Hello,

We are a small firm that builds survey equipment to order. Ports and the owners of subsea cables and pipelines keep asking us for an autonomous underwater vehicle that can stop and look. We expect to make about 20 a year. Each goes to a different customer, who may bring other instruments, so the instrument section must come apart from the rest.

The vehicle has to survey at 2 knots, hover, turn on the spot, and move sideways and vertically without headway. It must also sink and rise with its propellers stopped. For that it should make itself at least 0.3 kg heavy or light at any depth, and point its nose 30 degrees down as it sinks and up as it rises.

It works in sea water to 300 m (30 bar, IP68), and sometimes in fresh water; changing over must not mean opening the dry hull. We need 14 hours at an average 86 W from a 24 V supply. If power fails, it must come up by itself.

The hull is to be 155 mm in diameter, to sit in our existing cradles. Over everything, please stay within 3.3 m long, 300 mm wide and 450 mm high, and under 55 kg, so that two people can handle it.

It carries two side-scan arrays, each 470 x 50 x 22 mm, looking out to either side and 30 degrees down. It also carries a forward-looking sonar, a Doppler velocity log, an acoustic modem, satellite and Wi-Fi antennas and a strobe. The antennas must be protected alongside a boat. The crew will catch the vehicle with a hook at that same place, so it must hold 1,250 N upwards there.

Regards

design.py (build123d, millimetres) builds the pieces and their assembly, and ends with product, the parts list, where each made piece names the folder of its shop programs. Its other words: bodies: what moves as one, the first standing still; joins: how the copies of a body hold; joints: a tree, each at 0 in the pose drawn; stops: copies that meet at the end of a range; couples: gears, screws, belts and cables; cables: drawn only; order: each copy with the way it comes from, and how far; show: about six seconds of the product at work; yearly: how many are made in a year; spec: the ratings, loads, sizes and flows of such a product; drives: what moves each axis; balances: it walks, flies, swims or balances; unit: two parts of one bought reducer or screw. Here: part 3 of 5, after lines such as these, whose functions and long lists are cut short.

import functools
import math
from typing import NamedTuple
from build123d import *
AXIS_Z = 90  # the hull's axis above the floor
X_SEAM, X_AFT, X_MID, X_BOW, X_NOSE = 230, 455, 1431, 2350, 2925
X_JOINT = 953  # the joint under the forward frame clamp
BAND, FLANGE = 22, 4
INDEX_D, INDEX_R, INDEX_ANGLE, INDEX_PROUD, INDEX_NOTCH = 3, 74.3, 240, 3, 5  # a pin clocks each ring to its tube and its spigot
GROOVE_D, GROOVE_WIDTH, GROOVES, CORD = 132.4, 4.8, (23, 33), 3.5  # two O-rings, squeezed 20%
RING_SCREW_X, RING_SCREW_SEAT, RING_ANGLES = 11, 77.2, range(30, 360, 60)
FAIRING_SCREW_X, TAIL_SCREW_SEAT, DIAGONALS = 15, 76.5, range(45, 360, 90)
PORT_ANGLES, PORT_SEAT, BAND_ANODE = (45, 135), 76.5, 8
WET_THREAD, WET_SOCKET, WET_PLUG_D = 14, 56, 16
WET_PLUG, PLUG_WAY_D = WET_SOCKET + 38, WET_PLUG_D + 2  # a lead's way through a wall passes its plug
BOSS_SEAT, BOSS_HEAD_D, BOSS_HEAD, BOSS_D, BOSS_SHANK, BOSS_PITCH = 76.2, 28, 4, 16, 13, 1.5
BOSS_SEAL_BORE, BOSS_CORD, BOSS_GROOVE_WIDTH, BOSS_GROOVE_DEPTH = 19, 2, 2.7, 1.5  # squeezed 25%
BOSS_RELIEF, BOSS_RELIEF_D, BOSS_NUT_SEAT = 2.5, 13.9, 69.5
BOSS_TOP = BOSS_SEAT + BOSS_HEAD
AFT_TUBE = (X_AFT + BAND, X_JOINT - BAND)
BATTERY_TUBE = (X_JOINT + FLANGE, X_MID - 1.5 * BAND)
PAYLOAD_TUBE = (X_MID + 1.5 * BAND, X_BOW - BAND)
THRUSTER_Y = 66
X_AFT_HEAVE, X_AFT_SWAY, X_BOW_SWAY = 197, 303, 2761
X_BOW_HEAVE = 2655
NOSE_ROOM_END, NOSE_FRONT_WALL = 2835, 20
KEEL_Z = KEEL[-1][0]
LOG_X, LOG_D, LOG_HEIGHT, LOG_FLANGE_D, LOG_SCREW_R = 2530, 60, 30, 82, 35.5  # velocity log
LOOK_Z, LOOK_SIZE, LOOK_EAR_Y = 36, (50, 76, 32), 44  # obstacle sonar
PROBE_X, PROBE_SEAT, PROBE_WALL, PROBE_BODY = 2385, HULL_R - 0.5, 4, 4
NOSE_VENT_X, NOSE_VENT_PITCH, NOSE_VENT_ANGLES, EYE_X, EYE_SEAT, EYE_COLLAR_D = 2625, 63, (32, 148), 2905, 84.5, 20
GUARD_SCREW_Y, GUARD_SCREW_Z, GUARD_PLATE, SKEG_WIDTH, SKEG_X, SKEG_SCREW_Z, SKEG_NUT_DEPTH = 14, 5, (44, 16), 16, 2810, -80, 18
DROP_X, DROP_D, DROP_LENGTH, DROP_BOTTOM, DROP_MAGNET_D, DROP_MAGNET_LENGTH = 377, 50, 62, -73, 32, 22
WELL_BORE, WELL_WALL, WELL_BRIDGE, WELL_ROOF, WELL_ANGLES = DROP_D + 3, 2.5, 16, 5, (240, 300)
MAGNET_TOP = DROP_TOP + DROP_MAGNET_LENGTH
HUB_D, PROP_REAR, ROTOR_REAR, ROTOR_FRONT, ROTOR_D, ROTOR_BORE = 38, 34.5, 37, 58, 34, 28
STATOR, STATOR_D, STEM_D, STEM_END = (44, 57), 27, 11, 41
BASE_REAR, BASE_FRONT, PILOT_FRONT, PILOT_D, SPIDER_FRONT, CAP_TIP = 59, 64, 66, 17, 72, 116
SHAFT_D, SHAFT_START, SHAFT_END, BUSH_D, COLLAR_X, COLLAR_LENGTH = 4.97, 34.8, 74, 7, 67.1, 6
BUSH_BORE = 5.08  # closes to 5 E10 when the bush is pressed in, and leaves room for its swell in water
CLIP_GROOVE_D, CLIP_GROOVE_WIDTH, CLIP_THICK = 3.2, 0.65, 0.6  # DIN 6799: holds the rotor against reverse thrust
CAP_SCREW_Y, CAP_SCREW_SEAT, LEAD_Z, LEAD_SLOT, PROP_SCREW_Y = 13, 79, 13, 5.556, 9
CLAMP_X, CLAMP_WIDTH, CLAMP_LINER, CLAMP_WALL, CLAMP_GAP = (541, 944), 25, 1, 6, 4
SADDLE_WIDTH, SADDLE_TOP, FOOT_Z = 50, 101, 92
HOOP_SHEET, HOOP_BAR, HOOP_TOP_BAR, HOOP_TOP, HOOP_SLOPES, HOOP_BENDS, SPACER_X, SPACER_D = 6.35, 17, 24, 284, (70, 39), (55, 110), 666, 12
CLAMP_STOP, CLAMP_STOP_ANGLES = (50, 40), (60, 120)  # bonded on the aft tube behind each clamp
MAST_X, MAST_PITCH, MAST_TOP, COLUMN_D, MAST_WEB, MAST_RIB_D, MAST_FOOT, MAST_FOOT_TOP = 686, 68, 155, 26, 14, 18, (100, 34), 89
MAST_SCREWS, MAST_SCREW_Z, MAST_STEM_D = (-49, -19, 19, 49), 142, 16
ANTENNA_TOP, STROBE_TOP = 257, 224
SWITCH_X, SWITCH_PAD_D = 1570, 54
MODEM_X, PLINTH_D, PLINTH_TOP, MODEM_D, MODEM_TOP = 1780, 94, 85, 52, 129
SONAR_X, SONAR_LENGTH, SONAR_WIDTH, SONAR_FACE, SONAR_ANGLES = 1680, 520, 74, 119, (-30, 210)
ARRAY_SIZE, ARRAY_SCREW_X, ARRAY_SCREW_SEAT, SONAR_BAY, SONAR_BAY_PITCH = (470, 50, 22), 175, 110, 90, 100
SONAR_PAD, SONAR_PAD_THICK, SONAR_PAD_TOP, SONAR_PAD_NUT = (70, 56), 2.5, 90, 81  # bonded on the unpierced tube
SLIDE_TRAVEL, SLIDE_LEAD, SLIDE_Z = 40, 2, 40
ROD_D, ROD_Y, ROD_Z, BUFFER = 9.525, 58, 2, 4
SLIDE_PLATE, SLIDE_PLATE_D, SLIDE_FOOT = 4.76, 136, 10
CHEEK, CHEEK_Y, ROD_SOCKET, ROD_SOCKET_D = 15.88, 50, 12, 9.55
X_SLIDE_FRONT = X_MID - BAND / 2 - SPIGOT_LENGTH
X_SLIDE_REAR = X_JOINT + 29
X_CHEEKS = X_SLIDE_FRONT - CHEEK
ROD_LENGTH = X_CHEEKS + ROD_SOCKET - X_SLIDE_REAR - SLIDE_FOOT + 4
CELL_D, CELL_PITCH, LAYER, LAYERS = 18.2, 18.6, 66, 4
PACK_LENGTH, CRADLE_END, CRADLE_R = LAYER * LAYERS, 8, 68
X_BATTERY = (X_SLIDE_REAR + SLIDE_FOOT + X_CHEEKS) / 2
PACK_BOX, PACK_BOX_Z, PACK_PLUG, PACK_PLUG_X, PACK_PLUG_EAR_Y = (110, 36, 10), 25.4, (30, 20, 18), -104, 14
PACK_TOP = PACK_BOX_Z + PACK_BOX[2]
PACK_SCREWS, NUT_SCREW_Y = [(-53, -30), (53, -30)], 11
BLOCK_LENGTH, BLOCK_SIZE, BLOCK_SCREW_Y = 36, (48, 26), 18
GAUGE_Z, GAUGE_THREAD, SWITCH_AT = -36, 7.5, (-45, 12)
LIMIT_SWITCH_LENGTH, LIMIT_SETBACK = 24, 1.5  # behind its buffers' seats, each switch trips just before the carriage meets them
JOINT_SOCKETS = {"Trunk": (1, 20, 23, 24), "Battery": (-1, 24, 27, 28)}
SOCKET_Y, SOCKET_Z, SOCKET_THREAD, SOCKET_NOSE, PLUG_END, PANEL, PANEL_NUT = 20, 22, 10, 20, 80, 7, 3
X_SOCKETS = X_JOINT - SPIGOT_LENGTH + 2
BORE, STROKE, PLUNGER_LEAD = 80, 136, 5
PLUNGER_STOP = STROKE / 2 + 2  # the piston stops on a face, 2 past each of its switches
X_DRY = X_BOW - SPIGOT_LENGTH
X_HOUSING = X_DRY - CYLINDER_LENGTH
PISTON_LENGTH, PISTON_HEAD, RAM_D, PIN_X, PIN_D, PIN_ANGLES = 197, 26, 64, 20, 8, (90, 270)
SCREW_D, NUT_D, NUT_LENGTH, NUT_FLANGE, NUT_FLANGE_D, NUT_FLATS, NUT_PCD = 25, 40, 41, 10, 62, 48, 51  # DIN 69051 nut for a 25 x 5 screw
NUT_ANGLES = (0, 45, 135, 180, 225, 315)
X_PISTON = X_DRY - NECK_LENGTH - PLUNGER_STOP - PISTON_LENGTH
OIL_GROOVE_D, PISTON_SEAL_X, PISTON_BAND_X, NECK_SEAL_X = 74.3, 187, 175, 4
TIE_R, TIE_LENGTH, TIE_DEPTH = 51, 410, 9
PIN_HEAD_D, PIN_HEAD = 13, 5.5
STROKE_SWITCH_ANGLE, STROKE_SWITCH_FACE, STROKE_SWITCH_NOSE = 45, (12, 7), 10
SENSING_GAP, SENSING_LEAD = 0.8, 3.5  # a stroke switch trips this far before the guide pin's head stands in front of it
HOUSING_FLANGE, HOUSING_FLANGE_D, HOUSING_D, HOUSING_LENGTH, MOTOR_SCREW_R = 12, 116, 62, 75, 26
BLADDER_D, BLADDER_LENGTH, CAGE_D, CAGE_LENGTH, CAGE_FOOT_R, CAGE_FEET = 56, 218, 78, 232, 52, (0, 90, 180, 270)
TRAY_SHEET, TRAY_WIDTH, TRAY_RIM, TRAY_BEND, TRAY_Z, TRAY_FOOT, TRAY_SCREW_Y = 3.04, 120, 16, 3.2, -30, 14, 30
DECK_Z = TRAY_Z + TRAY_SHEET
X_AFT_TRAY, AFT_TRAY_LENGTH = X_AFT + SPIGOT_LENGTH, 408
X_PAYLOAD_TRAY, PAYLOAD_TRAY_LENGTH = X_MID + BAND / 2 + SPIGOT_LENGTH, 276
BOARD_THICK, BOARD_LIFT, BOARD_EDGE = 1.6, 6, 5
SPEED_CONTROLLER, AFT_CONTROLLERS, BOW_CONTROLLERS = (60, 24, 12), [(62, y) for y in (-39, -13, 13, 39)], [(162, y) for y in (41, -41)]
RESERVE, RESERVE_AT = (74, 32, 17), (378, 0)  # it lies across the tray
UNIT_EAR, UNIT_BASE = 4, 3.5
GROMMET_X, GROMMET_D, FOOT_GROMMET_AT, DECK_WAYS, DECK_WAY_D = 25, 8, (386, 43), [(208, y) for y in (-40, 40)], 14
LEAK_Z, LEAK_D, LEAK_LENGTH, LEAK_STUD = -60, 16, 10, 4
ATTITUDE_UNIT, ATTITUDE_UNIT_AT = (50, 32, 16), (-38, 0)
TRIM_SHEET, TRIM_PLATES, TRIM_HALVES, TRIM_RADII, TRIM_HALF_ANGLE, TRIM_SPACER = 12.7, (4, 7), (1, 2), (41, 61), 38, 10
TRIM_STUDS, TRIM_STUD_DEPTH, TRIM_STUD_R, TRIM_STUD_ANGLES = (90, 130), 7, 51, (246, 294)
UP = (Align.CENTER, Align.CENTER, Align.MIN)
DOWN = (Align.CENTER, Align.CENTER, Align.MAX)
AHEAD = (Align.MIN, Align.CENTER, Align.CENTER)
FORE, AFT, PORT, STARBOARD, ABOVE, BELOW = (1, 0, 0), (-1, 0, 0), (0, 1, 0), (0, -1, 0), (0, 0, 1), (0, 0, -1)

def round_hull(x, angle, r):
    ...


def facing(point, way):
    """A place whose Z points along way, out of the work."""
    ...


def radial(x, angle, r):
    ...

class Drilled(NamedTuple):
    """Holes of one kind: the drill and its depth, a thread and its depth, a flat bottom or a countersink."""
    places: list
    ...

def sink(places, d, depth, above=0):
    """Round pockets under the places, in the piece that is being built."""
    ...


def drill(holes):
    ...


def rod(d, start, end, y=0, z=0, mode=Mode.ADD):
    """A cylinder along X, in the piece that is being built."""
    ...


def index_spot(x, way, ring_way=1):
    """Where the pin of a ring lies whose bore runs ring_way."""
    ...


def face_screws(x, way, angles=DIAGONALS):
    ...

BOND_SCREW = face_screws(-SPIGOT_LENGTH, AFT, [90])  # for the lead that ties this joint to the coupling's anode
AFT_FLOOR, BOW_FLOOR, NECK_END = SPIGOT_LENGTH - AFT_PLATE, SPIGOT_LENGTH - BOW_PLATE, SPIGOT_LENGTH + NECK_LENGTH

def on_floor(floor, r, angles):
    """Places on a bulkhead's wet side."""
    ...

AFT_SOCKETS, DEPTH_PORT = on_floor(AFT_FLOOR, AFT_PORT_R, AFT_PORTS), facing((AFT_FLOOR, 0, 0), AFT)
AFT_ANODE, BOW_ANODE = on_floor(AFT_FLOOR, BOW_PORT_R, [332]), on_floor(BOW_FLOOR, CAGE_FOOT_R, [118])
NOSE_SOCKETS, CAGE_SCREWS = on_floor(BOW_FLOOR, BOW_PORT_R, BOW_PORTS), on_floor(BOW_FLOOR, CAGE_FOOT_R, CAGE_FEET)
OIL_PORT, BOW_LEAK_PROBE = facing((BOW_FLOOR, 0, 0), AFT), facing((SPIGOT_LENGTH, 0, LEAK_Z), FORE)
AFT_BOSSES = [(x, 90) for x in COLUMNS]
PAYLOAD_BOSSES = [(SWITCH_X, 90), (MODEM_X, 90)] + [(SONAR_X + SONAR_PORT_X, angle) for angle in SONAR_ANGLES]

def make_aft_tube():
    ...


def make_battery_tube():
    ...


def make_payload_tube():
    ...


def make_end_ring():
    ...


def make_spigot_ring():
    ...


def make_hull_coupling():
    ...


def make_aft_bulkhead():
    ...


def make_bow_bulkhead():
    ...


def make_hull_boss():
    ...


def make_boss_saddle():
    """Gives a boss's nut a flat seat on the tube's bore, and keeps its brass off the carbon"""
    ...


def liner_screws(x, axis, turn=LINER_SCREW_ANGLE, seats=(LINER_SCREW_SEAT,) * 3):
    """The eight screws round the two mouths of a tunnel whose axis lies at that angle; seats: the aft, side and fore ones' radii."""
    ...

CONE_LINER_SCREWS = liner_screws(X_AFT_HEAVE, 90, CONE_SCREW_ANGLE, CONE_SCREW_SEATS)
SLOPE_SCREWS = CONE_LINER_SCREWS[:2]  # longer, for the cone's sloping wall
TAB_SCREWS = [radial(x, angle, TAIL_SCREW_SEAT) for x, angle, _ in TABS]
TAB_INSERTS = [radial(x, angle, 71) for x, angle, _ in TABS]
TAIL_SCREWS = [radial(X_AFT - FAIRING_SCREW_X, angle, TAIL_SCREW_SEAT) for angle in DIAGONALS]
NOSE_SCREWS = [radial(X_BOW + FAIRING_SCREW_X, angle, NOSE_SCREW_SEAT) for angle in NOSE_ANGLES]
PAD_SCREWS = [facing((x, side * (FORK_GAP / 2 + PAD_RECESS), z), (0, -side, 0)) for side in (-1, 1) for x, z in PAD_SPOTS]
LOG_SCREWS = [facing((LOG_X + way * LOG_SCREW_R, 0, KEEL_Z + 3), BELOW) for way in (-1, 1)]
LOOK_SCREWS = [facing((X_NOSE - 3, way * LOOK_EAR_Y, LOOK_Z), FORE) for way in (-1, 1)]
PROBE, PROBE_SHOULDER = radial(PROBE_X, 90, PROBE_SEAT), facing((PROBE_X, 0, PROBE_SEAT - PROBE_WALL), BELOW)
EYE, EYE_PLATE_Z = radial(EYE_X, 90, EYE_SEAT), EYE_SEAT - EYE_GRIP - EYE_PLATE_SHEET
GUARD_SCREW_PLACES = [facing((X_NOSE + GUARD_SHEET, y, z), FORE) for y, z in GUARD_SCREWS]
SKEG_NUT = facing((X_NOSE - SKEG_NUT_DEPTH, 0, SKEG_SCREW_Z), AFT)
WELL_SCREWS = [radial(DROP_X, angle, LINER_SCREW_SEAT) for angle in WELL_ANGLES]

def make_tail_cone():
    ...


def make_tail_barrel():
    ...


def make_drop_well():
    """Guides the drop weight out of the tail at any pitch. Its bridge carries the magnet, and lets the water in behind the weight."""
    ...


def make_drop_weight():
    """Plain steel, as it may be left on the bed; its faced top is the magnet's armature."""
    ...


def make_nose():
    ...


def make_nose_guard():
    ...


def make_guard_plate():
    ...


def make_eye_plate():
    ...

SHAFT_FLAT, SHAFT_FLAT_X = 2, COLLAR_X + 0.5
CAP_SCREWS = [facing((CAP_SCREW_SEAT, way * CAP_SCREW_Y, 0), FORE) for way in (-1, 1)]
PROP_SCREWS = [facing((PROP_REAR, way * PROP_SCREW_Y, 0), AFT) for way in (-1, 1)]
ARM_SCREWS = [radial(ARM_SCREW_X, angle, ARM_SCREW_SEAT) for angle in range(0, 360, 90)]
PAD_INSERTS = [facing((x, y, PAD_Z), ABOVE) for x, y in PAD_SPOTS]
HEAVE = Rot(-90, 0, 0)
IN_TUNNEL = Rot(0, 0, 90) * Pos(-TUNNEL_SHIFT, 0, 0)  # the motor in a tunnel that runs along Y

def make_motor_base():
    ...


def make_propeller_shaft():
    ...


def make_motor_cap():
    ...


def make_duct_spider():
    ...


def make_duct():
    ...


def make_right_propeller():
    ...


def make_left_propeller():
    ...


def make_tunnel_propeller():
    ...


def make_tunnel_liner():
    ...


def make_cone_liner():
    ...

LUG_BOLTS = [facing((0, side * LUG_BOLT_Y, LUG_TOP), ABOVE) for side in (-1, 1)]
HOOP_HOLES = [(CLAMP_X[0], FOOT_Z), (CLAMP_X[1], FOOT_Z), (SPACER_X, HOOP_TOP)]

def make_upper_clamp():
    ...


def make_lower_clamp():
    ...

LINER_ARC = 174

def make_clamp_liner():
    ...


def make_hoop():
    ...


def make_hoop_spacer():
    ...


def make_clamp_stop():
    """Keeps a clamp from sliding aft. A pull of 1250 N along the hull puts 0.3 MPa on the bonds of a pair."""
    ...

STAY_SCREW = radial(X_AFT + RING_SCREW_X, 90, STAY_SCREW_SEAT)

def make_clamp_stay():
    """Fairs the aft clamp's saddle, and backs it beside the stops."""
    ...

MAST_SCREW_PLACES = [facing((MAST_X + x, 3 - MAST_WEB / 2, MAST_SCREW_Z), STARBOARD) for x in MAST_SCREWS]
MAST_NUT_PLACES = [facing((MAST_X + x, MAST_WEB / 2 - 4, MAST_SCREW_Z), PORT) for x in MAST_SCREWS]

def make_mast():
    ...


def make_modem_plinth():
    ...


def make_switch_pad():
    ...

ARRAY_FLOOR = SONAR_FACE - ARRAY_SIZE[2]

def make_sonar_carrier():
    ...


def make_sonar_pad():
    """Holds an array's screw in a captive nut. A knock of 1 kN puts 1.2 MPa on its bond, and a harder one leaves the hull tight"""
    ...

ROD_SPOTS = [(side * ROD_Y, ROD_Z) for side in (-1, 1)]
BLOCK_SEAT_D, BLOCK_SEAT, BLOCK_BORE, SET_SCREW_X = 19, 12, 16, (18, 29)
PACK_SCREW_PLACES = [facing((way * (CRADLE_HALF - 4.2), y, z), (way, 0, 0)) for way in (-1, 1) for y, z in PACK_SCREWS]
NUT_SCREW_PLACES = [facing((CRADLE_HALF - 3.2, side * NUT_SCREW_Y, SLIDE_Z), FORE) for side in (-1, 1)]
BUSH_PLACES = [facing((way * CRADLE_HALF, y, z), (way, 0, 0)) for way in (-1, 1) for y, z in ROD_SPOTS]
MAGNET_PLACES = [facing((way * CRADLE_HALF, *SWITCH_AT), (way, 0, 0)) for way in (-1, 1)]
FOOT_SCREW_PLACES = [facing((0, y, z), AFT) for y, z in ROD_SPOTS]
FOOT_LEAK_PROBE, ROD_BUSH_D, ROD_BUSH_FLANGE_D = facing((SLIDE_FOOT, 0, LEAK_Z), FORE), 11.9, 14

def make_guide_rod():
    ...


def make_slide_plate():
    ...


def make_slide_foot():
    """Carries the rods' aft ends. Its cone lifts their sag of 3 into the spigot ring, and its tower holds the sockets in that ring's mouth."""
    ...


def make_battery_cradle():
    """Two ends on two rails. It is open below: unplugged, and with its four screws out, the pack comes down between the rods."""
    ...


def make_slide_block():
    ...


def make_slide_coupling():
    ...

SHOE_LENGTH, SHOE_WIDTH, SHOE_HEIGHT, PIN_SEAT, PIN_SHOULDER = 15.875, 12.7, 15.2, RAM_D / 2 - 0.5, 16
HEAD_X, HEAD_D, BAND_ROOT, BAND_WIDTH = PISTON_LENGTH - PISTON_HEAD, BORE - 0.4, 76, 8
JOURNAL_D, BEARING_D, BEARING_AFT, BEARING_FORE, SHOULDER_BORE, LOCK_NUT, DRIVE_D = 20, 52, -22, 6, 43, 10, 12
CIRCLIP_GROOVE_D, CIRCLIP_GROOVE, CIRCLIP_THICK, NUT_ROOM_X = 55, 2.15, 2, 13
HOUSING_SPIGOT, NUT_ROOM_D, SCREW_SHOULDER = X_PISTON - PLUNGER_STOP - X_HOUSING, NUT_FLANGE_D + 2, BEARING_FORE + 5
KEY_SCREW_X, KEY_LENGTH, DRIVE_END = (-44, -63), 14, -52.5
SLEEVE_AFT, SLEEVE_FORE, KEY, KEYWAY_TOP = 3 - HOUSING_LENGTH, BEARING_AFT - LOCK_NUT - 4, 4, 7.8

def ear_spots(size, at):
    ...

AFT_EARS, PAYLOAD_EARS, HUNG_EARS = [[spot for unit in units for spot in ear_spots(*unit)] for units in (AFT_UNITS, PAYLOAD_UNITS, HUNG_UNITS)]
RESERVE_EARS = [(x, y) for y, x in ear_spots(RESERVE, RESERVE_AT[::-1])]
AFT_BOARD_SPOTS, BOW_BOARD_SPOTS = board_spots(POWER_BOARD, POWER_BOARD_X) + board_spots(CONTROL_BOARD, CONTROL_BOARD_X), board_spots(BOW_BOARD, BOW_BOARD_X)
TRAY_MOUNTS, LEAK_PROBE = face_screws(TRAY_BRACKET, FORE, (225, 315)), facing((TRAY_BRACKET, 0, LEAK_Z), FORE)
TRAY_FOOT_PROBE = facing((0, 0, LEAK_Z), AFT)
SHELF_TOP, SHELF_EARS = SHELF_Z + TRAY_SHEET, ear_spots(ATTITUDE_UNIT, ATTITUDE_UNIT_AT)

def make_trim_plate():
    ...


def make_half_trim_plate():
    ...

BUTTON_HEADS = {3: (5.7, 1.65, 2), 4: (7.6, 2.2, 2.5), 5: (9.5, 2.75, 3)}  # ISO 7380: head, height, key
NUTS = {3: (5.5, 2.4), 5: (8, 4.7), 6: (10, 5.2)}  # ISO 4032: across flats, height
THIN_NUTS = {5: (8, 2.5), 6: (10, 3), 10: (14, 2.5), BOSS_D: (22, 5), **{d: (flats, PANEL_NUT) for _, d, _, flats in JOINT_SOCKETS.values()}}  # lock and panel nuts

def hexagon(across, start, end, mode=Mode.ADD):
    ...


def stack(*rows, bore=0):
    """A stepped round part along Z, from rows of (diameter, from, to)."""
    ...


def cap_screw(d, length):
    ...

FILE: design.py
def domed_screw(d, length, head, height, key):
    with BuildPart() as screw:
        add(stack((d, -length, 0), (head, 0, height)))
        fillet(screw.edges().sort_by(Axis.Z)[-1], 0.6 * height)
        hexagon(key, 0.4 * height, height, Mode.SUBTRACT)
    return screw.part


def button_screw(d, length):
    return domed_screw(d, length, *BUTTON_HEADS[d])


def tapping_screw(d, length):
    return domed_screw(d, length, 1.9 * d, 0.83 * d, 0.6 * d)


def countersunk_screw(d, length):
    with BuildPart() as screw:
        Cylinder(d / 2, length, align=DOWN)
        Cone(d / 2, 1.12 * d, 0.62 * d, align=DOWN)
        hexagon(0.625 * d, -0.44 * d, 0, Mode.SUBTRACT)
    return screw.part

def set_screw(d, length):
    with BuildPart() as screw:
        Cylinder(d / 2, length, align=DOWN)
        hexagon(d / 2, -0.39 * length, 0, Mode.SUBTRACT)
    return screw.part


def nut(d, sizes=NUTS):
    with BuildPart() as part:
        hexagon(sizes[d][0], 0, sizes[d][1])
        Cylinder(d / 2, 20, mode=Mode.SUBTRACT)
    return part.part


def nylon_insert_nut(d):
    with BuildPart() as part:
        add([nut(d), stack((1.5 * d, NUTS[d][1], NUTS[d][1] + 0.3 * d), bore=d)])
    return part.part


def make_rotor_clip():
    with BuildPart() as clip:
        add(stack((7, 0, CLIP_THICK), bore=CLIP_GROOVE_D))
        Box(5, 0.9 * CLIP_GROOVE_D, CLIP_THICK, align=(Align.MIN, Align.CENTER, Align.MIN), mode=Mode.SUBTRACT)
    return clip.part


def o_ring(bore, cord):
    with BuildPart() as ring:
        Torus((bore + cord) / 2, cord / 2)
    return ring.part


def make_circlip():
    with BuildPart() as clip:
        add(stack((CIRCLIP_GROOVE_D, 0, CIRCLIP_THICK), bore=45.6))
        Box(BEARING_D, 10, CIRCLIP_THICK, align=(Align.MIN, Align.CENTER, Align.MIN), mode=Mode.SUBTRACT)
    return clip.part


def grommet(hole, bore):
    return stack((hole + 2, 0, 1.5), (hole, -TRAY_SHEET, 0), (hole + 1.2, -TRAY_SHEET - 1.5, -TRAY_SHEET), bore=bore)


def hull_fitting(across, height, tip=0):
    """An M10 fitting with its own face seal under a hexagon."""
    with BuildPart() as fitting:
        add(stack((10, -WET_THREAD, 0), (across, 0, 2), (tip or across - 4, 2, height)))
        hexagon(across - 1, 2, 8)
        chamfer(fitting.edges().sort_by(Axis.Z)[-1], 1)
    return fitting.part


def panel_socket(d, thread_length, flats, shoulder, nose_d, nose):
    """A socket: its thread through the wall, a body that ends in a hexagon, and a threaded nose for its plug's lock ring."""
    with BuildPart() as socket:
        add(stack((d, -thread_length, 0), (flats, 0, shoulder), (nose_d, shoulder, nose)))
        hexagon(flats + 1, max(shoulder - 8, 1), shoulder)
    return socket.part


def locking_plug(d, shoulder, nose_d, nose, end):
    with BuildPart() as plug:
        add(stack((d, shoulder, nose + 14), (d - 6, nose + 14, end)))
        Cylinder(nose_d / 2, nose, align=UP, mode=Mode.SUBTRACT)
    return plug.part


# ================================================================ bought units; their insides
def make_stator():
    with BuildPart() as stator:
        with BuildSketch(Plane.YZ.offset(STATOR[0])):
            Circle(STATOR_D / 2)
            with PolarLocations(STATOR_D / 2 - 2, 12, start_angle=15):
                Rectangle(7, 1.2, mode=Mode.SUBTRACT)
            Circle(STEM_D / 2 + 0.03, mode=Mode.SUBTRACT)
        extrude(amount=STATOR[1] - STATOR[0])
    return stator.part


def make_rotor():
    with BuildPart() as rotor:
        rod(ROTOR_D, ROTOR_REAR, ROTOR_FRONT)
        rod(ROTOR_D - 2.4, ROTOR_REAR + 3, ROTOR_FRONT, mode=Mode.SUBTRACT)
        with BuildSketch(Plane.YZ.offset(STATOR[0])):
            with PolarLocations(ROTOR_BORE / 2 + 1, 14):
                Rectangle(2, 5)
        extrude(amount=STATOR[1] - STATOR[0])
        rod(SHAFT_D - 0.04, ROTOR_REAR, ROTOR_FRONT, mode=Mode.SUBTRACT)
        sink([facing((ROTOR_REAR, way * PROP_SCREW_Y, 0), AFT) for way in (-1, 1)], 3, 3)
    return rotor.part


def make_shaft_collar():
    with BuildPart() as collar:
        rod(10, COLLAR_X, COLLAR_X + COLLAR_LENGTH)
        rod(5, COLLAR_X, COLLAR_X + COLLAR_LENGTH, mode=Mode.SUBTRACT)
        sink([radial(COLLAR_X + COLLAR_LENGTH / 2, 90, 5)], 3, 5)
    return collar.part


MAST_STEM = MAST_TOP - BOSS_TOP


def mast_stem(neck):
    return stack((10, -9, 0), (MAST_STEM_D, 0, MAST_STEM), neck)


def make_modem():
    with BuildPart() as modem:
        base = PLINTH_TOP - BOSS_TOP + 0.4  # its seal seats before its flange meets the plinth
        add(stack((10, -9, 0), (20, 0, base), (82, base, base + 2.5), (MODEM_D, base, MODEM_TOP - BOSS_TOP)))
        fillet(modem.edges().sort_by(Axis.Z)[-1], 2.5)
    return modem.part


def make_hull_switch():
    with BuildPart() as switch:
        add(stack((10, -9, 0), (46, 0, 6)))
        fillet(switch.edges().sort_by(Axis.Z)[-1], 2)
    return switch.part


ARRAY_SCREWS = [radial(way * ARRAY_SCREW_X, 90, ARRAY_SCREW_SEAT) for way in (-1, 1)]


def make_sonar_array():
    with BuildPart() as array:
        with BuildSketch(Plane.XY.offset(ARRAY_FLOOR)):
            RectangleRounded(*ARRAY_SIZE[:2], 5)
        extrude(amount=ARRAY_SIZE[2])
        sink(ARRAY_SCREWS, 9.5, 0, above=10)
        sink(ARRAY_SCREWS, 5.5, ARRAY_SIZE[2])
    return array.part


def make_velocity_log():
    with BuildPart() as log:
        add(stack((LOG_FLANGE_D, 3, 6), (LOG_D, 0, LOG_HEIGHT)))
        with PolarLocations(15, 4, start_angle=45):
            Cylinder(9, 1, align=UP, mode=Mode.SUBTRACT)
        with GridLocations(2 * LOG_SCREW_R, 0, 2, 1):
            Cylinder(1.95, 20, mode=Mode.SUBTRACT)
    return log.part


def make_obstacle_sonar():
    with BuildPart() as sonar:
        Box(*LOOK_SIZE, align=(Align.MAX, Align.CENTER, Align.CENTER))
        with Locations((-4.5, 0, 0)):
            Box(3, 2 * LOOK_EAR_Y + 12, 14)
        sink([facing((0, way * LOOK_EAR_Y, 0), FORE) for way in (-1, 1)], 3.9, 7)
    return sonar.part


def make_bladder():
    """Half full. The oil is filled and bled at its tip, with the nose off and the bow up."""
    with BuildPart() as bladder:
        add(stack((BLADDER_D, 10, BLADDER_LENGTH - 8)))
        fillet(bladder.edges().filter_by(GeomType.CIRCLE), 18)
        with BuildPart(mode=Mode.SUBTRACT) as oil:
            add(stack((BLADDER_D - 4, 12, BLADDER_LENGTH - 10)))
            fillet(oil.edges().filter_by(GeomType.CIRCLE), 16)
        add(stack((10, -12, 0), (18, 0, 12), bore=6))
        add(stack((18, BLADDER_LENGTH - 16, BLADDER_LENGTH)))
        sink([Pos(0, 0, BLADDER_LENGTH)], 10, 16)
        Cylinder(3, 40, mode=Mode.SUBTRACT)
    return bladder.part


EYE_SHANK = 25


def make_nose_eye():
    """Takes a handling line. A snatch of 1250 N along the hull pulls its shank with 2.5 kN, and its plate presses the nylon with 5 MPa."""
    with BuildPart() as eye:
        add(stack((8, -EYE_SHANK, 0), (EYE_COLLAR_D, 0, 5)))
        with Locations(facing((0, 0, 14), FORE)):
            Torus(11, 3.5)
    return eye.part


def make_temperature_probe():
    """Goes in from inside the nose, so that its plug passes neither hole nor nut."""
    return stack((11, -PROBE_WALL - PROBE_BODY, -PROBE_WALL), (6, -PROBE_WALL, 5), (4, 5, 16))


def make_drop_magnet():
    with BuildPart() as magnet:
        add(stack((DROP_MAGNET_D, -DROP_MAGNET_LENGTH, 0)))
        sink([Location()], 5, 10)
    return magnet.part


def make_band_anode():
    with BuildPart() as anode:
        add(stack((19, 0, BAND_ANODE)))
        chamfer(anode.edges().sort_by(Axis.Z)[-1], 2)
        drill([Drilled([Pos(0, 0, BAND_ANODE)], 4.5, BAND_ANODE, countersink=9)])
    return anode.part


SONAR_SOCKET, SONAR_NOSE, SONAR_PLUG, SONAR_THREAD = 6, 11, 16, 11


def make_sonar_plug():
    """Right-angled, to lie under the array."""
    with BuildPart() as plug:
        add(stack((16, SONAR_SOCKET, SONAR_PLUG)))
        rod(6, 0, 10, z=SONAR_NOSE + 1)
        Cylinder(5, SONAR_NOSE, align=UP, mode=Mode.SUBTRACT)
    return plug.part


PACK_PLUG_THREADS = [Pos(PACK_PLUG_X, side * PACK_PLUG_EAR_Y, PACK_TOP) for side in (-1, 1)]
PACK_PLUG_SCREWS = [place * Pos(0, 0, 3) for place in PACK_PLUG_THREADS]


def make_pack_plug():
    """Right-angled; its leads leave forward."""
    with BuildPart() as plug:
        with Locations((PACK_PLUG_X, 0, PACK_TOP)):
            Box(*PACK_PLUG, align=UP)
            Box(PACK_PLUG[0] - 6, PACK_PLUG[1] - 4, 7.5, align=DOWN)
        with BuildSketch(Plane((PACK_PLUG_X, 0, PACK_TOP))):
            SlotCenterToCenter(2 * PACK_PLUG_EAR_Y, 8, rotation=90)
        extrude(amount=3)
        sink(PACK_PLUG_SCREWS, 3.4, 3)
    return plug.part


def make_battery_pack():
    rows = [(-3, (0.5, 1.5)), (-2, (0, 1, 2)), (-1, (0.5, 1.5, 2.5)), (0, (0, 1, 2)), (1, (0.5, 1.5))]
    cells = sorted({(side * k * CELL_PITCH, row * CELL_PITCH * math.sin(math.pi / 3)) for row, ks in rows for k in ks for side in (-1, 1)})
    holder = [(40, -57.6), (62, -36), (62, -16), (56, -8), (48, -6), (48, PACK_BOX_Z)]
    with BuildPart() as pack:
        for k in range(LAYERS + 1):  # the cell holders
            x = min(max(k * LAYER - 5, 0), PACK_LENGTH - 10) - PACK_LENGTH / 2
            with BuildSketch(Plane.YZ.offset(x)):
                Polygon(*holder, *[(-y, z) for y, z in holder[::-1]], align=None)
                Circle(CRADLE_R - 2.3, mode=Mode.INTERSECT)
            extrude(amount=10)
        with BuildSketch(Plane.YZ):
            with Locations(*cells):
                Circle(CELL_D / 2)
        extrude(amount=PACK_LENGTH / 2 - 1, both=True)
        rod(CELL_D, -5, 2 * LAYER - 7, -CELL_PITCH, 2 * CELL_PITCH * math.sin(math.pi / 3))  # the last two cells lie beside the lead screw
        with Locations((-LAYER, 0, PACK_BOX_Z)):  # management board, fuses and the shrouded socket
            Box(*PACK_BOX, align=UP)
        with Locations((PACK_PLUG_X, 0, PACK_TOP)):
            Box(PACK_PLUG[0] - 5.8, PACK_PLUG[1] - 3.8, 8, align=DOWN, mode=Mode.SUBTRACT)
        sink(PACK_PLUG_THREADS, 3, 7)
        sink([facing((way * PACK_LENGTH / 2, y, z), (way, 0, 0)) for way in (-1, 1) for y, z in PACK_SCREWS], 4, 9)
    return pack.part


def flatted(d, start, end, flat_from, flat_to):
    """A shaft along X with a flat on top, in the piece that is being built."""
    rod(d, start, end)
    with Locations((flat_from, 0, d / 2 + 0.5)):
        Box(flat_to - flat_from, d, 2, align=AHEAD, mode=Mode.SUBTRACT)


def make_lead_screw():
    with BuildPart() as screw:
        rod(10, -130, 0)
        flatted(6, 0, 23, SET_SCREW_X[0] - 2, SET_SCREW_X[0] + 2)
    return screw.part


def make_lead_nut():
    with BuildPart() as lead_nut:
        with BuildSketch(Plane.YZ):
            SlotOverall(2 * NUT_SCREW_Y + 8, 18)
        extrude(amount=-5)
        rod(14, -14, 6)
        rod(10.1, -14, 6, mode=Mode.SUBTRACT)
        sink([facing((0, side * NUT_SCREW_Y, 0), FORE) for side in (-1, 1)], 3, 5)
    return lead_nut.part


def make_slide_motor():
    with BuildPart() as motor:
        with BuildSketch(Plane.YZ.offset(BLOCK_LENGTH)):
            SlotOverall(*BLOCK_SIZE)
            with GridLocations(2 * BLOCK_SCREW_Y, 0, 2, 1):
                Circle(2.25, mode=Mode.SUBTRACT)
        extrude(amount=4)
        rod(BLOCK_BORE - 0.1, BLOCK_LENGTH - 1.5, BLOCK_LENGTH)
        rod(26, BLOCK_LENGTH + 4, BLOCK_LENGTH + 34)
        rod(24, BLOCK_LENGTH + 34, BLOCK_LENGTH + 72)
        rod(6.06, BLOCK_LENGTH - 2, BLOCK_LENGTH + 10, mode=Mode.SUBTRACT)
    return motor.part


def make_slide_motor_shaft():
    with BuildPart() as shaft:
        flatted(5.98, 24, BLOCK_LENGTH + 9.95, 24, 33)
    return shaft.part


def make_ball_screw():
    thread_end = BEARING_AFT - LOCK_NUT - 2
    with BuildPart() as screw:
        rod(SCREW_D - 0.1, SCREW_SHOULDER, HOUSING_SPIGOT + 2 * PLUNGER_STOP + NUT_LENGTH + 1)
        rod(JOURNAL_D, thread_end, SCREW_SHOULDER)
        flatted(DRIVE_D - 0.02, DRIVE_END, thread_end, KEY_SCREW_X[0] - 2.5, KEY_SCREW_X[0] + 2.5)
        with Locations((KEY_SCREW_X[0], 5.5, 0)):
            Box(KEY_LENGTH, KEY, KEY, mode=Mode.SUBTRACT)
    return screw.part


def make_ball_nut():
    with BuildPart() as ball_nut:
        rod(NUT_FLANGE_D, -NUT_FLANGE, 0)
        Box(2 * NUT_FLANGE, NUT_FLANGE_D, NUT_FLATS, mode=Mode.INTERSECT)
        rod(NUT_D - 0.04, 0, NUT_LENGTH)
        rod(SCREW_D, -NUT_FLANGE, NUT_LENGTH, mode=Mode.SUBTRACT)
        sink([facing(round_hull(0, angle, NUT_PCD / 2), FORE) for angle in NUT_ANGLES], 6.6, NUT_FLANGE)
    return ball_nut.part


def make_lock_nut():
    with BuildPart() as lock_nut:
        add(stack((32, 0, LOCK_NUT), bore=JOURNAL_D))
        with PolarLocations(16, 4):
            Box(4, 4, LOCK_NUT, align=UP, mode=Mode.SUBTRACT)
    return lock_nut.part


PLUNGER_MOTOR_LENGTH = 150


def make_plunger_motor():
    face = -HOUSING_LENGTH
    with BuildPart() as motor:
        rod(SHOULDER_BORE - 0.1, face, face + 2)
        rod(HOUSING_D, face - 5, face)
        rod(42, face - 85, face)
        rod(40, face - 122, face - 85)
        rod(36, face - PLUNGER_MOTOR_LENGTH, face - 122)
        rod(DRIVE_D + 0.05, face - 15, face + 2, mode=Mode.SUBTRACT)
        sink([facing(round_hull(face, angle, MOTOR_SCREW_R), FORE) for angle in DIAGONALS], 4.5, 5)
    return motor.part


def make_plunger_motor_shaft():
    with BuildPart() as shaft:
        rod(DRIVE_D - 0.02, -HOUSING_LENGTH - 14.95, DRIVE_END - 1.5)
        with Locations((KEY_SCREW_X[1], 5.5, 0)):
            Box(KEY_LENGTH, KEY, KEY, mode=Mode.SUBTRACT)
    return shaft.part


def make_key():
    with BuildPart() as key:
        Box(KEY_LENGTH - 0.1, KEY, KEY - 0.02)
    return key.part


def make_guide_band():
    with BuildPart() as band:
        add(stack((BORE - 0.06, 0.05, BAND_WIDTH - 0.05), bore=BAND_ROOT))
        Box(BORE, 2, BAND_WIDTH, align=(Align.MIN, Align.CENTER, Align.MIN), mode=Mode.SUBTRACT)
    return band.part


def make_bleed_plug():
    with BuildPart() as plug:
        add(stack((10, -14, 0), (16, 0, 6)))
        hexagon(5, 2, 6, Mode.SUBTRACT)
    return plug.part


def make_guide_pin():
    with BuildPart() as pin:
        add(stack((6, -11, 0), (PIN_D, 0, PIN_SHOULDER), (PIN_HEAD_D, PIN_SHOULDER, PIN_SHOULDER + PIN_HEAD)))
        hexagon(4, PIN_SHOULDER + 2, PIN_SHOULDER + PIN_HEAD, Mode.SUBTRACT)
    return pin.part


def make_stroke_switch():
    """Clips on a tie rod and looks squarely at the side of the upper guide pin's head."""
    width, height = STROKE_SWITCH_FACE
    face = Vector(0, -PIN_HEAD_D / 2 - SENSING_GAP, PIN_SEAT + PIN_SHOULDER + PIN_HEAD / 2) - round_hull(0, STROKE_SWITCH_ANGLE, TIE_R)
    elbow = (face.Y - STROKE_SWITCH_NOSE, face.Z)
    with BuildPart() as switch:
        with BuildSketch(Plane.YZ):
            Circle(5.5)
            SlotCenterPoint(Vector(elbow) / 2, elbow, height)
            with Locations(elbow):
                Rectangle(STROKE_SWITCH_NOSE, height, align=(Align.MIN, Align.CENTER))
            Circle(3.02, mode=Mode.SUBTRACT)
        extrude(amount=width / 2, both=True)
    return switch.part


def boxed_unit(size, ribs=0):
    """A boxed electronic unit on a base with two ears."""
    length, width, height = size
    with BuildPart() as unit:
        with BuildSketch():
            RectangleRounded(length, width, 3)
            with Locations(*ear_spots(size, (0, 0))):
                Circle(1.7, mode=Mode.SUBTRACT)
        extrude(amount=UNIT_BASE)
        Box(length - 4 * UNIT_EAR - 2, width, height, align=UP)
        if ribs:
            with Locations((0, 0, height)):
                with GridLocations(0, width / (ribs + 1), 1, ribs):
                    Box(length, width / (ribs + 1) / 2, 6, mode=Mode.SUBTRACT)
    return unit.part


# ================================================================ places, in the hull's frame
def station(x, y=0, z=0):
    return Pos(x, y, z)


def within(frames, places):
    return [frame * place for frame in frames for place in places]


def on_deck(x, spots, lift=0):
    return [Pos(x + dx, y, DECK_Z + lift) for dx, y in spots]


def under_deck(x, spots, drop=0):
    return [facing((x + dx, y, TRAY_Z - drop), BELOW) for dx, y in spots]


def on_hull(spots, r):
    return [radial(x, angle, r) for x, angle in spots]


FLIP, STAND = Rot(0, 0, 180), Rot(0, -90, 0)
# Each ring's mouth, and the way that its bore runs.
MOUTHS = [(X_AFT, 1), (X_JOINT, -1), (X_MID - BAND / 2, -1), (X_MID + BAND / 2, 1), (X_BOW, -1)]
RINGS = [station(x) * (FLIP if way < 0 else Location()) for x, way in MOUTHS]
HULL_SEALS = [facing((x + way * (groove + GROOVE_WIDTH / 2), 0, 0), (way, 0, 0)) for x, way in MOUTHS for groove in GROOVES]
RING_SCREWS = [radial(x + way * RING_SCREW_X, angle, RING_SCREW_SEAT) for x, way in MOUTHS for angle in RING_ANGLES if (x, angle) != (X_AFT, 90)]
AT_AFT, AT_BOW = RINGS[0], RINGS[-1]
BOSSES, BOSS_SADDLES = on_hull(AFT_BOSSES + PAYLOAD_BOSSES, BOSS_SEAT), on_hull(AFT_BOSSES + PAYLOAD_BOSSES, 0)
BOSS_NUTS = within(BOSS_SADDLES, [facing((0, 0, BOSS_NUT_SEAT), BELOW)])
INDEX_PINS, SPIGOT_PIN = within(RINGS, [index_spot(-INDEX_PROUD, FORE)]), index_spot(X_JOINT + 0.5, FORE)
THRUSTER_SOCKETS = within([AT_AFT], AFT_SOCKETS[:4]) + within([AT_BOW], NOSE_SOCKETS[:2])
INSTRUMENT_SOCKETS = within([AT_BOW], NOSE_SOCKETS[2:]) + within([AT_AFT], AFT_SOCKETS[4:])
ANODES, AT_BAND_ANODE = within([AT_AFT], AFT_ANODE) + within([AT_BOW], BOW_ANODE), radial(X_MID, 270, PORT_SEAT)
FLOORS = [AT_AFT * station(AFT_FLOOR), AT_BOW * station(BOW_FLOOR)]
TRIM_SEATS = within(FLOORS, on_floor(0, TRIM_STUD_R, TRIM_STUD_ANGLES))
TRIM_STUD_ENDS = [seat * Pos(0, 0, TRIM_STUDS[k // 2] - TRIM_STUD_DEPTH) for k, seat in enumerate(TRIM_SEATS)]
TRIM_STACKS = [floor * station(-TRIM_SPACER - k * TRIM_SHEET) for floor, count in zip(FLOORS, TRIM_PLATES) for k in range(1, count + 1)]
TRIM_TOPS = [floor * station(-TRIM_SPACER - (count + k / 2) * TRIM_SHEET) for floor, count, halves in zip(FLOORS, TRIM_PLATES, TRIM_HALVES) for k in range(1, halves + 1)]
TRIM_NUTS = [seat * Pos(0, 0, TRIM_SPACER + (TRIM_PLATES[k // 2] + TRIM_HALVES[k // 2] / 2) * TRIM_SHEET) for k, seat in enumerate(TRIM_SEATS)]
SONAR_SOCKETS, STUBS = on_hull(PAYLOAD_BOSSES[2:], BOSS_TOP), on_hull(AFT_BOSSES, BOSS_TOP)
PORT_PLACES = on_hull([(X_MID, angle) for angle in PORT_ANGLES], PORT_SEAT)

STERN = [station(0, side * THRUSTER_Y) * Rot(side * 90, 0, 0) for side in (-1, 1)]
TUNNELS = [station(X_AFT_HEAVE) * HEAVE, station(X_AFT_SWAY), station(X_BOW_HEAVE) * HEAVE, station(X_BOW_SWAY)]
MOTORS = STERN + within(TUNNELS, [IN_TUNNEL])
SHAFT_BUSHES = within(MOTORS, [facing((STEM_END, 0, 0), AFT), facing((PILOT_FRONT, 0, 0), FORE)])
ROTOR_CLIPS = within(MOTORS, [facing((ROTOR_REAR, 0, 0), AFT)])
COLLAR_SCREWS = within(MOTORS, [radial(COLLAR_X + COLLAR_LENGTH / 2, 90, SHAFT_FLAT + 3)])
LINER_SCREWS = CONE_LINER_SCREWS[2:] + liner_screws(X_AFT_SWAY, 0) + liner_screws(X_BOW_HEAVE, 90) + liner_screws(X_BOW_SWAY, 0) + WELL_SCREWS
FAIRING_SCREWS = TAB_SCREWS + TAIL_SCREWS + NOSE_SCREWS
NOSE_UNIT_SCREWS = LOG_SCREWS + LOOK_SCREWS
AT_MAGNET = station(DROP_X, 0, MAGNET_TOP)

CLAMPS = [station(x) for x in CLAMP_X]
CLAMP_STOPS = [station(x - CLAMP_WIDTH / 2) * Rot(90 - angle, 0, 0) for x in CLAMP_X for angle in CLAMP_STOP_ANGLES]
HOOP_Y = SADDLE_WIDTH / 2 + HOOP_SHEET
HOOP_SCREWS = [facing((x, side * HOOP_Y, z), (0, side, 0)) for side in (-1, 1) for x, z in HOOP_HOLES]
SONARS = [station(SONAR_X) * Rot(90 - angle, 0, 0) for angle in SONAR_ANGLES]
SONAR_PADS = within(SONARS, [station(way * ARRAY_SCREW_X) for way in (-1, 1)])

AT_PLATE, AT_FOOT, AT_BATTERY, AT_BLOCK = station(X_SLIDE_FRONT - SLIDE_PLATE), station(X_SLIDE_REAR), station(X_BATTERY), station(X_SLIDE_FRONT, 0, SLIDE_Z)
X_FOOT_FACE, X_PLATE_FACE = X_SLIDE_REAR + SLIDE_FOOT, X_SLIDE_FRONT - SLIDE_PLATE
SLIDE_BEARINGS = within([AT_BLOCK], [facing((x, 0, 0), FORE) for x in (0, BLOCK_SEAT / 2)])
SLIDE_SET_SCREWS = within([AT_BLOCK], [radial(x, 90, 6.5) for x in SET_SCREW_X])
BLOCK_SCREWS = within([AT_BLOCK], [facing((BLOCK_LENGTH + 4, side * BLOCK_SCREW_Y, 0), FORE) for side in (-1, 1)])
ROD_SCREWS = [facing((X_SLIDE_FRONT, y, z), FORE) for y, z in ROD_SPOTS]
PLATE_SCREWS = face_screws(X_PLATE_FACE, AFT)
FOOT_SCREWS = within([AT_FOOT], FOOT_SCREW_PLACES)
ROD_BUSHES = within([AT_BATTERY], BUSH_PLACES)
BUFFERS = [facing((x, y, z), way) for x, way in ((X_CHEEKS, AFT), (X_FOOT_FACE, FORE)) for y, z in ROD_SPOTS]
LIMIT_SWITCHES = [facing((X_CHEEKS + LIMIT_SETBACK, *SWITCH_AT), FORE), facing((X_FOOT_FACE - LIMIT_SETBACK, *SWITCH_AT), AFT)]
LIMIT_SWITCH_ENDS = [(place * Pos(0, 0, LIMIT_SWITCH_LENGTH)).position for place in LIMIT_SWITCHES]
SWITCH_NUTS = [facing((X_SLIDE_FRONT, *SWITCH_AT), FORE), facing((X_SLIDE_REAR + 2, *SWITCH_AT), AFT)]
AT_SOCKET = {name: facing((X_SOCKETS, side * SOCKET_Y, SOCKET_Z), AFT) for name, (side, *_) in JOINT_SOCKETS.items()}
AT_GAUGE = facing((X_SLIDE_FRONT, 0, GAUGE_Z), FORE)
GAUGE_ROD_END = X_BATTERY + PACK_LENGTH / 2 + 0.2 - X_SLIDE_FRONT

AT_HOUSING, AT_PISTON = station(X_HOUSING), station(X_PISTON)
OIL_SEALS = [facing((X_DRY - NECK_SEAL_X - GROOVE_WIDTH / 2, 0, 0), AFT), facing((X_PISTON + PISTON_SEAL_X + GROOVE_WIDTH / 2, 0, 0), FORE)]
TIE_RODS = [facing(round_hull(X_DRY + TIE_DEPTH - TIE_LENGTH, angle, TIE_R), AFT) for angle in DIAGONALS]
TIE_NUTS = [facing(round_hull(X_HOUSING - HOUSING_FLANGE, angle, TIE_R), AFT) for angle in DIAGONALS]
BALL_NUT_SCREWS = [facing(round_hull(X_PISTON - NUT_FLANGE, angle, NUT_PCD / 2), AFT) for angle in NUT_ANGLES]
GEARMOTOR_SCREWS = [facing(round_hull(X_HOUSING - HOUSING_LENGTH - 5, angle, MOTOR_SCREW_R), AFT) for angle in DIAGONALS]
KEY_SCREWS = [radial(X_HOUSING + x, 90, DRIVE_D / 2 + 6 - flat) for x, flat in zip(KEY_SCREW_X, (0.5, 0))]
STROKE_SWITCHES = [Pos(round_hull(X_PISTON + PIN_X + way * (STROKE / 2 + SENSING_LEAD), STROKE_SWITCH_ANGLE, TIE_R)) for way in (1, -1)]
AT_BEARING = facing((X_HOUSING + BEARING_AFT, 0, 0), FORE)
AT_SHELF, AT_ATTITUDE = station(X_DRY), station(X_DRY + ATTITUDE_UNIT_AT[0], 0, SHELF_TOP)

TRAY_STARTS = (X_AFT_TRAY, X_PAYLOAD_TRAY)
TRAY_BRACKETS, AT_TRAY_FOOT = [station(x) for x in TRAY_STARTS], station(X_AFT_TRAY + AFT_TRAY_LENGTH - TRAY_FOOT)
PROBE_INSERTS = [AT_TRAY_FOOT * TRAY_FOOT_PROBE, AT_FOOT * FOOT_LEAK_PROBE]
LEAK_PROBES = within(TRAY_BRACKETS, [LEAK_PROBE]) + PROBE_INSERTS + [facing((X_PLATE_FACE, 0, LEAK_Z), AFT), AT_BOW * BOW_LEAK_PROBE]
GROMMETS = [station(x + GROMMET_X, 0, DECK_Z) for x in TRAY_STARTS] + on_deck(X_AFT_TRAY, [FOOT_GROMMET_AT])
AT_RESERVE = on_deck(X_AFT_TRAY, [RESERVE_AT])[0] * Rot(0, 0, 90)

BOARD_FEET = on_deck(X_AFT_TRAY, AFT_BOARD_SPOTS) + on_deck(X_PAYLOAD_TRAY, BOW_BOARD_SPOTS)
UNIT_SCREWS = (on_deck(X_AFT_TRAY, AFT_EARS, UNIT_BASE) + on_deck(X_PAYLOAD_TRAY, PAYLOAD_EARS, UNIT_BASE) + under_deck(X_PAYLOAD_TRAY, HUNG_EARS, UNIT_BASE)
               + [station(X_DRY + x, y, SHELF_TOP + UNIT_BASE) for x, y in SHELF_EARS] + on_deck(X_AFT_TRAY, RESERVE_EARS, UNIT_BASE))
SPEED_CONTROLLERS = on_deck(X_AFT_TRAY, AFT_CONTROLLERS) + on_deck(X_PAYLOAD_TRAY, BOW_CONTROLLERS)
BOARD_TOP = DECK_Z + BOARD_LIFT + BOARD_THICK

if __name__ == "__main__":
    HULL = Pos(0, 0, AXIS_Z)

    def at(places, piece):
        return [HULL * place * piece for place in places]

    def joint_connector(side, d, nose_d, flats):
        return panel_socket(d, SOCKET_THREAD, flats, 6, nose_d, SOCKET_NOSE), nut(d, THIN_NUTS), locking_plug(nose_d + 5, 6, nose_d, SOCKET_NOSE, PLUG_END)

    (trunk_socket, trunk_nut, trunk_plug), (battery_socket, battery_nut, battery_plug) = [joint_connector(*sizes) for sizes in JOINT_SOCKETS.values()]
    end_ring = make_end_ring()
    wet_socket, wet_plug = panel_socket(10, WET_THREAD, 14, WET_SOCKET, 12, WET_SOCKET + 10), locking_plug(WET_PLUG_D, WET_SOCKET, 12, WET_SOCKET + 10, WET_PLUG)
    ANTENNA, STROBE = ANTENNA_TOP - BOSS_TOP, STROBE_TOP - BOSS_TOP
    assembly = Compound(children=[
        *at([station(BATTERY_TUBE[0])], make_battery_tube()),  # Battery tube
        *at([station(AFT_TUBE[0])], make_aft_tube()),  # Aft tube
        *at([station(PAYLOAD_TUBE[0])], make_payload_tube()),  # Payload tube
        *at(RINGS[:4], end_ring),  # End ring
        *at(RINGS[4:], end_ring),  # Bow ring
        *at([station(X_JOINT)], make_spigot_ring()),  # Spigot ring
        *at([station(X_MID)], make_hull_coupling()),  # Hull coupling
        *at([AT_AFT], make_aft_bulkhead()),  # Aft bulkhead
        *at([AT_BOW], make_bow_bulkhead()),  # Bow bulkhead
        *at(HULL_SEALS, o_ring(132, CORD)),  # Hull O-ring
        *at(RING_SCREWS, countersunk_screw(4, 14)),  # Ring screw
        *at(within(BOSSES, [STAND]), make_hull_boss()),  # Hull boss
        *at(within(BOSSES, [Pos(0, 0, BOSS_GROOVE_DEPTH / 2)]), o_ring(BOSS_SEAL_BORE, BOSS_CORD)),  # Boss O-ring
        *at(BOSS_SADDLES, make_boss_saddle()),  # Boss saddle
        *at(BOSS_NUTS, nut(BOSS_D, THIN_NUTS)),  # Boss nut
        *at(INDEX_PINS, stack((INDEX_D, 0, BAND + 2 * INDEX_PROUD))),  # Index pin
        *at([SPIGOT_PIN], stack((INDEX_D, 0, 8))),  # Spigot pin
        *at(within([station(X_JOINT)], BOND_SCREW), button_screw(4, 8)),  # Bond screw
        *at(THRUSTER_SOCKETS, wet_socket),  # Thruster socket
        *at(THRUSTER_SOCKETS, wet_plug),  # Thruster plug
        *at(INSTRUMENT_SOCKETS, wet_socket),  # Instrument socket
        *at(INSTRUMENT_SOCKETS, wet_plug),  # Instrument plug
        *at(SONAR_SOCKETS, panel_socket(10, SONAR_THREAD, 14, SONAR_SOCKET, 10, SONAR_NOSE)),  # Sonar socket
        *at(SONAR_SOCKETS, make_sonar_plug()),  # Sonar plug
        *at([AT_AFT * DEPTH_PORT], hull_fitting(18, 12)),  # Depth sensor
        *at(PORT_PLACES[:1], hull_fitting(19, 20, tip=19)),  # Relief valve
        *at(PORT_PLACES[1:], hull_fitting(19, 18, tip=19)),  # Charging socket
        *at(ANODES, stack((16, 0, 19), bore=4.5)),  # Anode
        *at(within(ANODES, [Pos(0, 0, 19)]), cap_screw(4, 25)),  # Anode screw
        *at([AT_BAND_ANODE], make_band_anode()),  # Band anode
        *at([AT_BAND_ANODE * Pos(0, 0, BAND_ANODE)], countersunk_screw(4, 14)),  # Band anode screw
        *at(TRIM_STUD_ENDS[:2], stack((5, -TRIM_STUDS[0], 0))),  # Short trim stud
        *at(TRIM_STUD_ENDS[2:], stack((5, -TRIM_STUDS[1], 0))),  # Trim stud
        *at(TRIM_SEATS, stack((10, 0, TRIM_SPACER), bore=5.3)),  # Trim spacer
        *at(TRIM_STACKS, make_trim_plate()),  # Trim plate
        *at(TRIM_TOPS, make_half_trim_plate()),  # Half trim plate
        *at(TRIM_NUTS, nylon_insert_nut(5)),  # Trim nut

        *at([Location()], make_tail_cone()),  # Tail cone
        *at([Location()], make_tail_barrel()),  # Tail barrel
        *at([Location()], make_drop_well()),  # Drop well
        *at([AT_MAGNET], make_drop_magnet()),  # Drop magnet
        *at([AT_MAGNET * Pos(0, 0, WELL_ROOF)], button_screw(5, 12)),  # Magnet screw
        *at([station(DROP_X, 0, DROP_BOTTOM) * STAND], make_drop_weight()),  # Drop weight
        *at([Location()], make_nose()),  # Nose
        *at([station(X_NOSE)], make_nose_guard()),  # Nose guard
        *at(GUARD_SCREW_PLACES, button_screw(5, 30)),  # Guard screw
        *at([facing((X_NOSE - NOSE_FRONT_WALL, 0, GUARD_SCREW_Z), AFT)], make_guard_plate()),  # Guard plate
        *at([SKEG_NUT], nut(5)),  # Skeg nut
        *at([Location()], make_cone_liner()),  # Cone liner
        *at(TUNNELS[1:], make_tunnel_liner()),  # Tunnel liner
        *at(LINER_SCREWS, tapping_screw(3.5, 9.5)),  # Liner screw
        *at(SLOPE_SCREWS, tapping_screw(3.5, 13)),  # Long liner screw
        *at(TAB_INSERTS, stack((5, -6, 0), bore=4)),  # Tab insert
        *at(FAIRING_SCREWS, button_screw(4, 12)),  # Fairing screw
        *at([station(LOG_X, 0, KEEL_Z)], make_velocity_log()),  # Velocity log
        *at([station(X_NOSE, 0, LOOK_Z)], make_obstacle_sonar()),  # Obstacle sonar
        *at(NOSE_UNIT_SCREWS, tapping_screw(3.5, 13)),  # Nose screw
        *at([PROBE], make_temperature_probe()),  # Temperature probe
        *at([PROBE], nut(6, THIN_NUTS)),  # Probe nut
        *at([station(EYE_X, 0, EYE_PLATE_Z)], make_eye_plate()),  # Eye plate
        *at([EYE], make_nose_eye()),  # Nose eye

        *at(STERN, make_duct()),  # Duct
        *at(STERN, make_duct_spider()),  # Duct spider
        *at(within(STERN, ARM_SCREWS), tapping_screw(2.2, 9.5)),  # Duct screw
        *at(within(STERN, PAD_INSERTS), stack((4, -4, 0), bore=3)),  # Pad insert
        *at(PAD_SCREWS, button_screw(3, 12)),  # Pad screw
        *at(MOTORS, make_motor_base()),  # Motor base
        *at(SHAFT_BUSHES, stack((10, 0, 0.97), (BUSH_D + 0.04, -6, 0), bore=BUSH_BORE)),  # Shaft bush
        *at(MOTORS, make_stator()),  # Stator
        *at(MOTORS, make_rotor()),  # Rotor
        *at(MOTORS, make_propeller_shaft()),  # Propeller shaft
        *at(ROTOR_CLIPS, make_rotor_clip()),  # Rotor clip
        *at(MOTORS, make_shaft_collar()),  # Shaft collar
        *at(COLLAR_SCREWS, set_screw(3, 3)),  # Collar screw
        *at(MOTORS[:1], make_right_propeller()),  # Right propeller
        *at(MOTORS[1:2], make_left_propeller()),  # Left propeller
        *at(MOTORS[2:], make_tunnel_propeller()),  # Tunnel propeller
        *at(within(MOTORS, PROP_SCREWS), button_screw(3, 6)),  # Propeller screw
        *at(MOTORS, make_motor_cap()),  # Motor cap
        *at(within(MOTORS, CAP_SCREWS), cap_screw(3, 20)),  # Cap screw

        *at(CLAMPS, make_upper_clamp()),  # Upper clamp
        *at(within(CLAMPS, [Rot(180, 0, 0)]), make_lower_clamp()),  # Lower clamp
        *at(within(CLAMPS, [Rot(turn - LINER_ARC / 2, 0, 0) for turn in (0, 180)]), make_clamp_liner()),  # Clamp liner
        *at(within(CLAMPS, LUG_BOLTS), cap_screw(5, 30)),  # Clamp bolt
        *at(within(within(CLAMPS, [Rot(180, 0, 0)]), LUG_BOLTS), nylon_insert_nut(5)),  # Clamp nut
        *at([station(0, y) for y in (-SADDLE_WIDTH / 2, HOOP_Y)], make_hoop()),  # Hoop
        *at([station(SPACER_X, -SADDLE_WIDTH / 2, HOOP_TOP) * Rot(0, 0, 90)], make_hoop_spacer()),  # Hoop spacer
        *at(HOOP_SCREWS, button_screw(5, 16)),  # Hoop screw
        *at([Location()], make_clamp_stay()),  # Clamp stay
        *at([STAY_SCREW], cap_screw(4, 30)),  # Stay screw
        *at(CLAMP_STOPS, make_clamp_stop()),  # Clamp stop
        *at([Location()], make_mast()),  # Mast
        *at(MAST_SCREW_PLACES, cap_screw(3, 10)),  # Mast screw
        *at(MAST_NUT_PLACES, nut(3)),  # Mast nut
        *at(STUBS[:2], mast_stem((7, MAST_STEM, MAST_STEM + 4))),  # Antenna stem
        *at(STUBS[:2], stack((16, MAST_STEM + 4, ANTENNA - 7))),  # Antenna
        *at(STUBS[:2], stack((18, ANTENNA - 7, ANTENNA))),  # Antenna cap
        *at(STUBS[2:], mast_stem((17, MAST_STEM, MAST_STEM + 13))),  # Strobe stem
        *at(STUBS[2:], stack((16, MAST_STEM + 13, STROBE - 25))),  # Strobe
        *at(STUBS[2:], stack((16, STROBE - 25, STROBE - 6), (19, STROBE - 6, STROBE))),  # Strobe lens
        *at([station(SWITCH_X)], make_switch_pad()),  # Switch pad
        *at([station(SWITCH_X, 0, BOSS_TOP)], make_hull_switch()),  # Hull switch
        *at([station(MODEM_X)], make_modem_plinth()),  # Modem plinth
        *at([station(MODEM_X, 0, BOSS_TOP)], make_modem()),  # Modem head
        *at(SONAR_PADS, make_sonar_pad()),  # Sonar pad
        *at(within(SONAR_PADS, [Pos(0, 0, SONAR_PAD_NUT)]), nut(5)),  # Array nut
        *at(SONARS, make_sonar_carrier()),  # Sonar carrier
        *at(SONARS, make_sonar_array()),  # Sonar array
        *at(within(SONARS, ARRAY_SCREWS), cap_screw(5, 30)),  # Array screw

        *at([AT_PLATE], make_slide_plate()),  # Slide plate
        *at(PLATE_SCREWS, button_screw(4, 12)),  # Plate screw
        *at([station(X_CHEEKS + ROD_SOCKET - ROD_LENGTH, y, z) for y, z in ROD_SPOTS], make_guide_rod()),  # Guide rod
        *at(ROD_SCREWS, countersunk_screw(4, 12)),  # Rod screw
        *at([AT_FOOT], make_slide_foot()),  # Slide foot
        *at(FOOT_SCREWS, countersunk_screw(4, 12)),  # Foot screw
        *at(BUFFERS, stack((17, 0, BUFFER), bore=9.3)),  # Buffer
        *at([AT_BATTERY], make_battery_cradle()),  # Battery cradle
        *at([AT_BATTERY], make_battery_pack()),  # Battery pack
        *at(within([AT_BATTERY], PACK_SCREW_PLACES), cap_screw(4, 12)),  # Pack screw
        *at([AT_BATTERY], make_pack_plug()),  # Pack plug
        *at(within([AT_BATTERY], PACK_PLUG_SCREWS), cap_screw(3, 8)),  # Pack plug screw
        *at(ROD_BUSHES, stack((ROD_BUSH_D, -CRADLE_END + 0.1, -1), (ROD_BUSH_FLANGE_D, -1, -0.1), bore=ROD_D + 0.1)),  # Rod bush
        *at(within([AT_BATTERY], MAGNET_PLACES), stack((6, -3, 0))),  # Limit magnet
        *at([station(X_BATTERY + PACK_LENGTH / 2 + 0.1, 0, SLIDE_Z)], make_lead_nut()),  # Lead nut
        *at(within([AT_BATTERY], NUT_SCREW_PLACES), cap_screw(3, 10)),  # Lead nut screw
        *at([AT_BLOCK], make_lead_screw()),  # Lead screw
        *at([AT_BLOCK], make_slide_block()),  # Slide block
        *at(SLIDE_BEARINGS, stack((19, 0, 6), bore=10.8)),  # Slide bearing outer
        *at(SLIDE_BEARINGS, stack((10.2, 0, 6), bore=6)),  # Slide bearing inner
        *at([AT_BLOCK], make_slide_coupling()),  # Slide coupling
        *at(SLIDE_SET_SCREWS, set_screw(3, 4)),  # Slide set screw
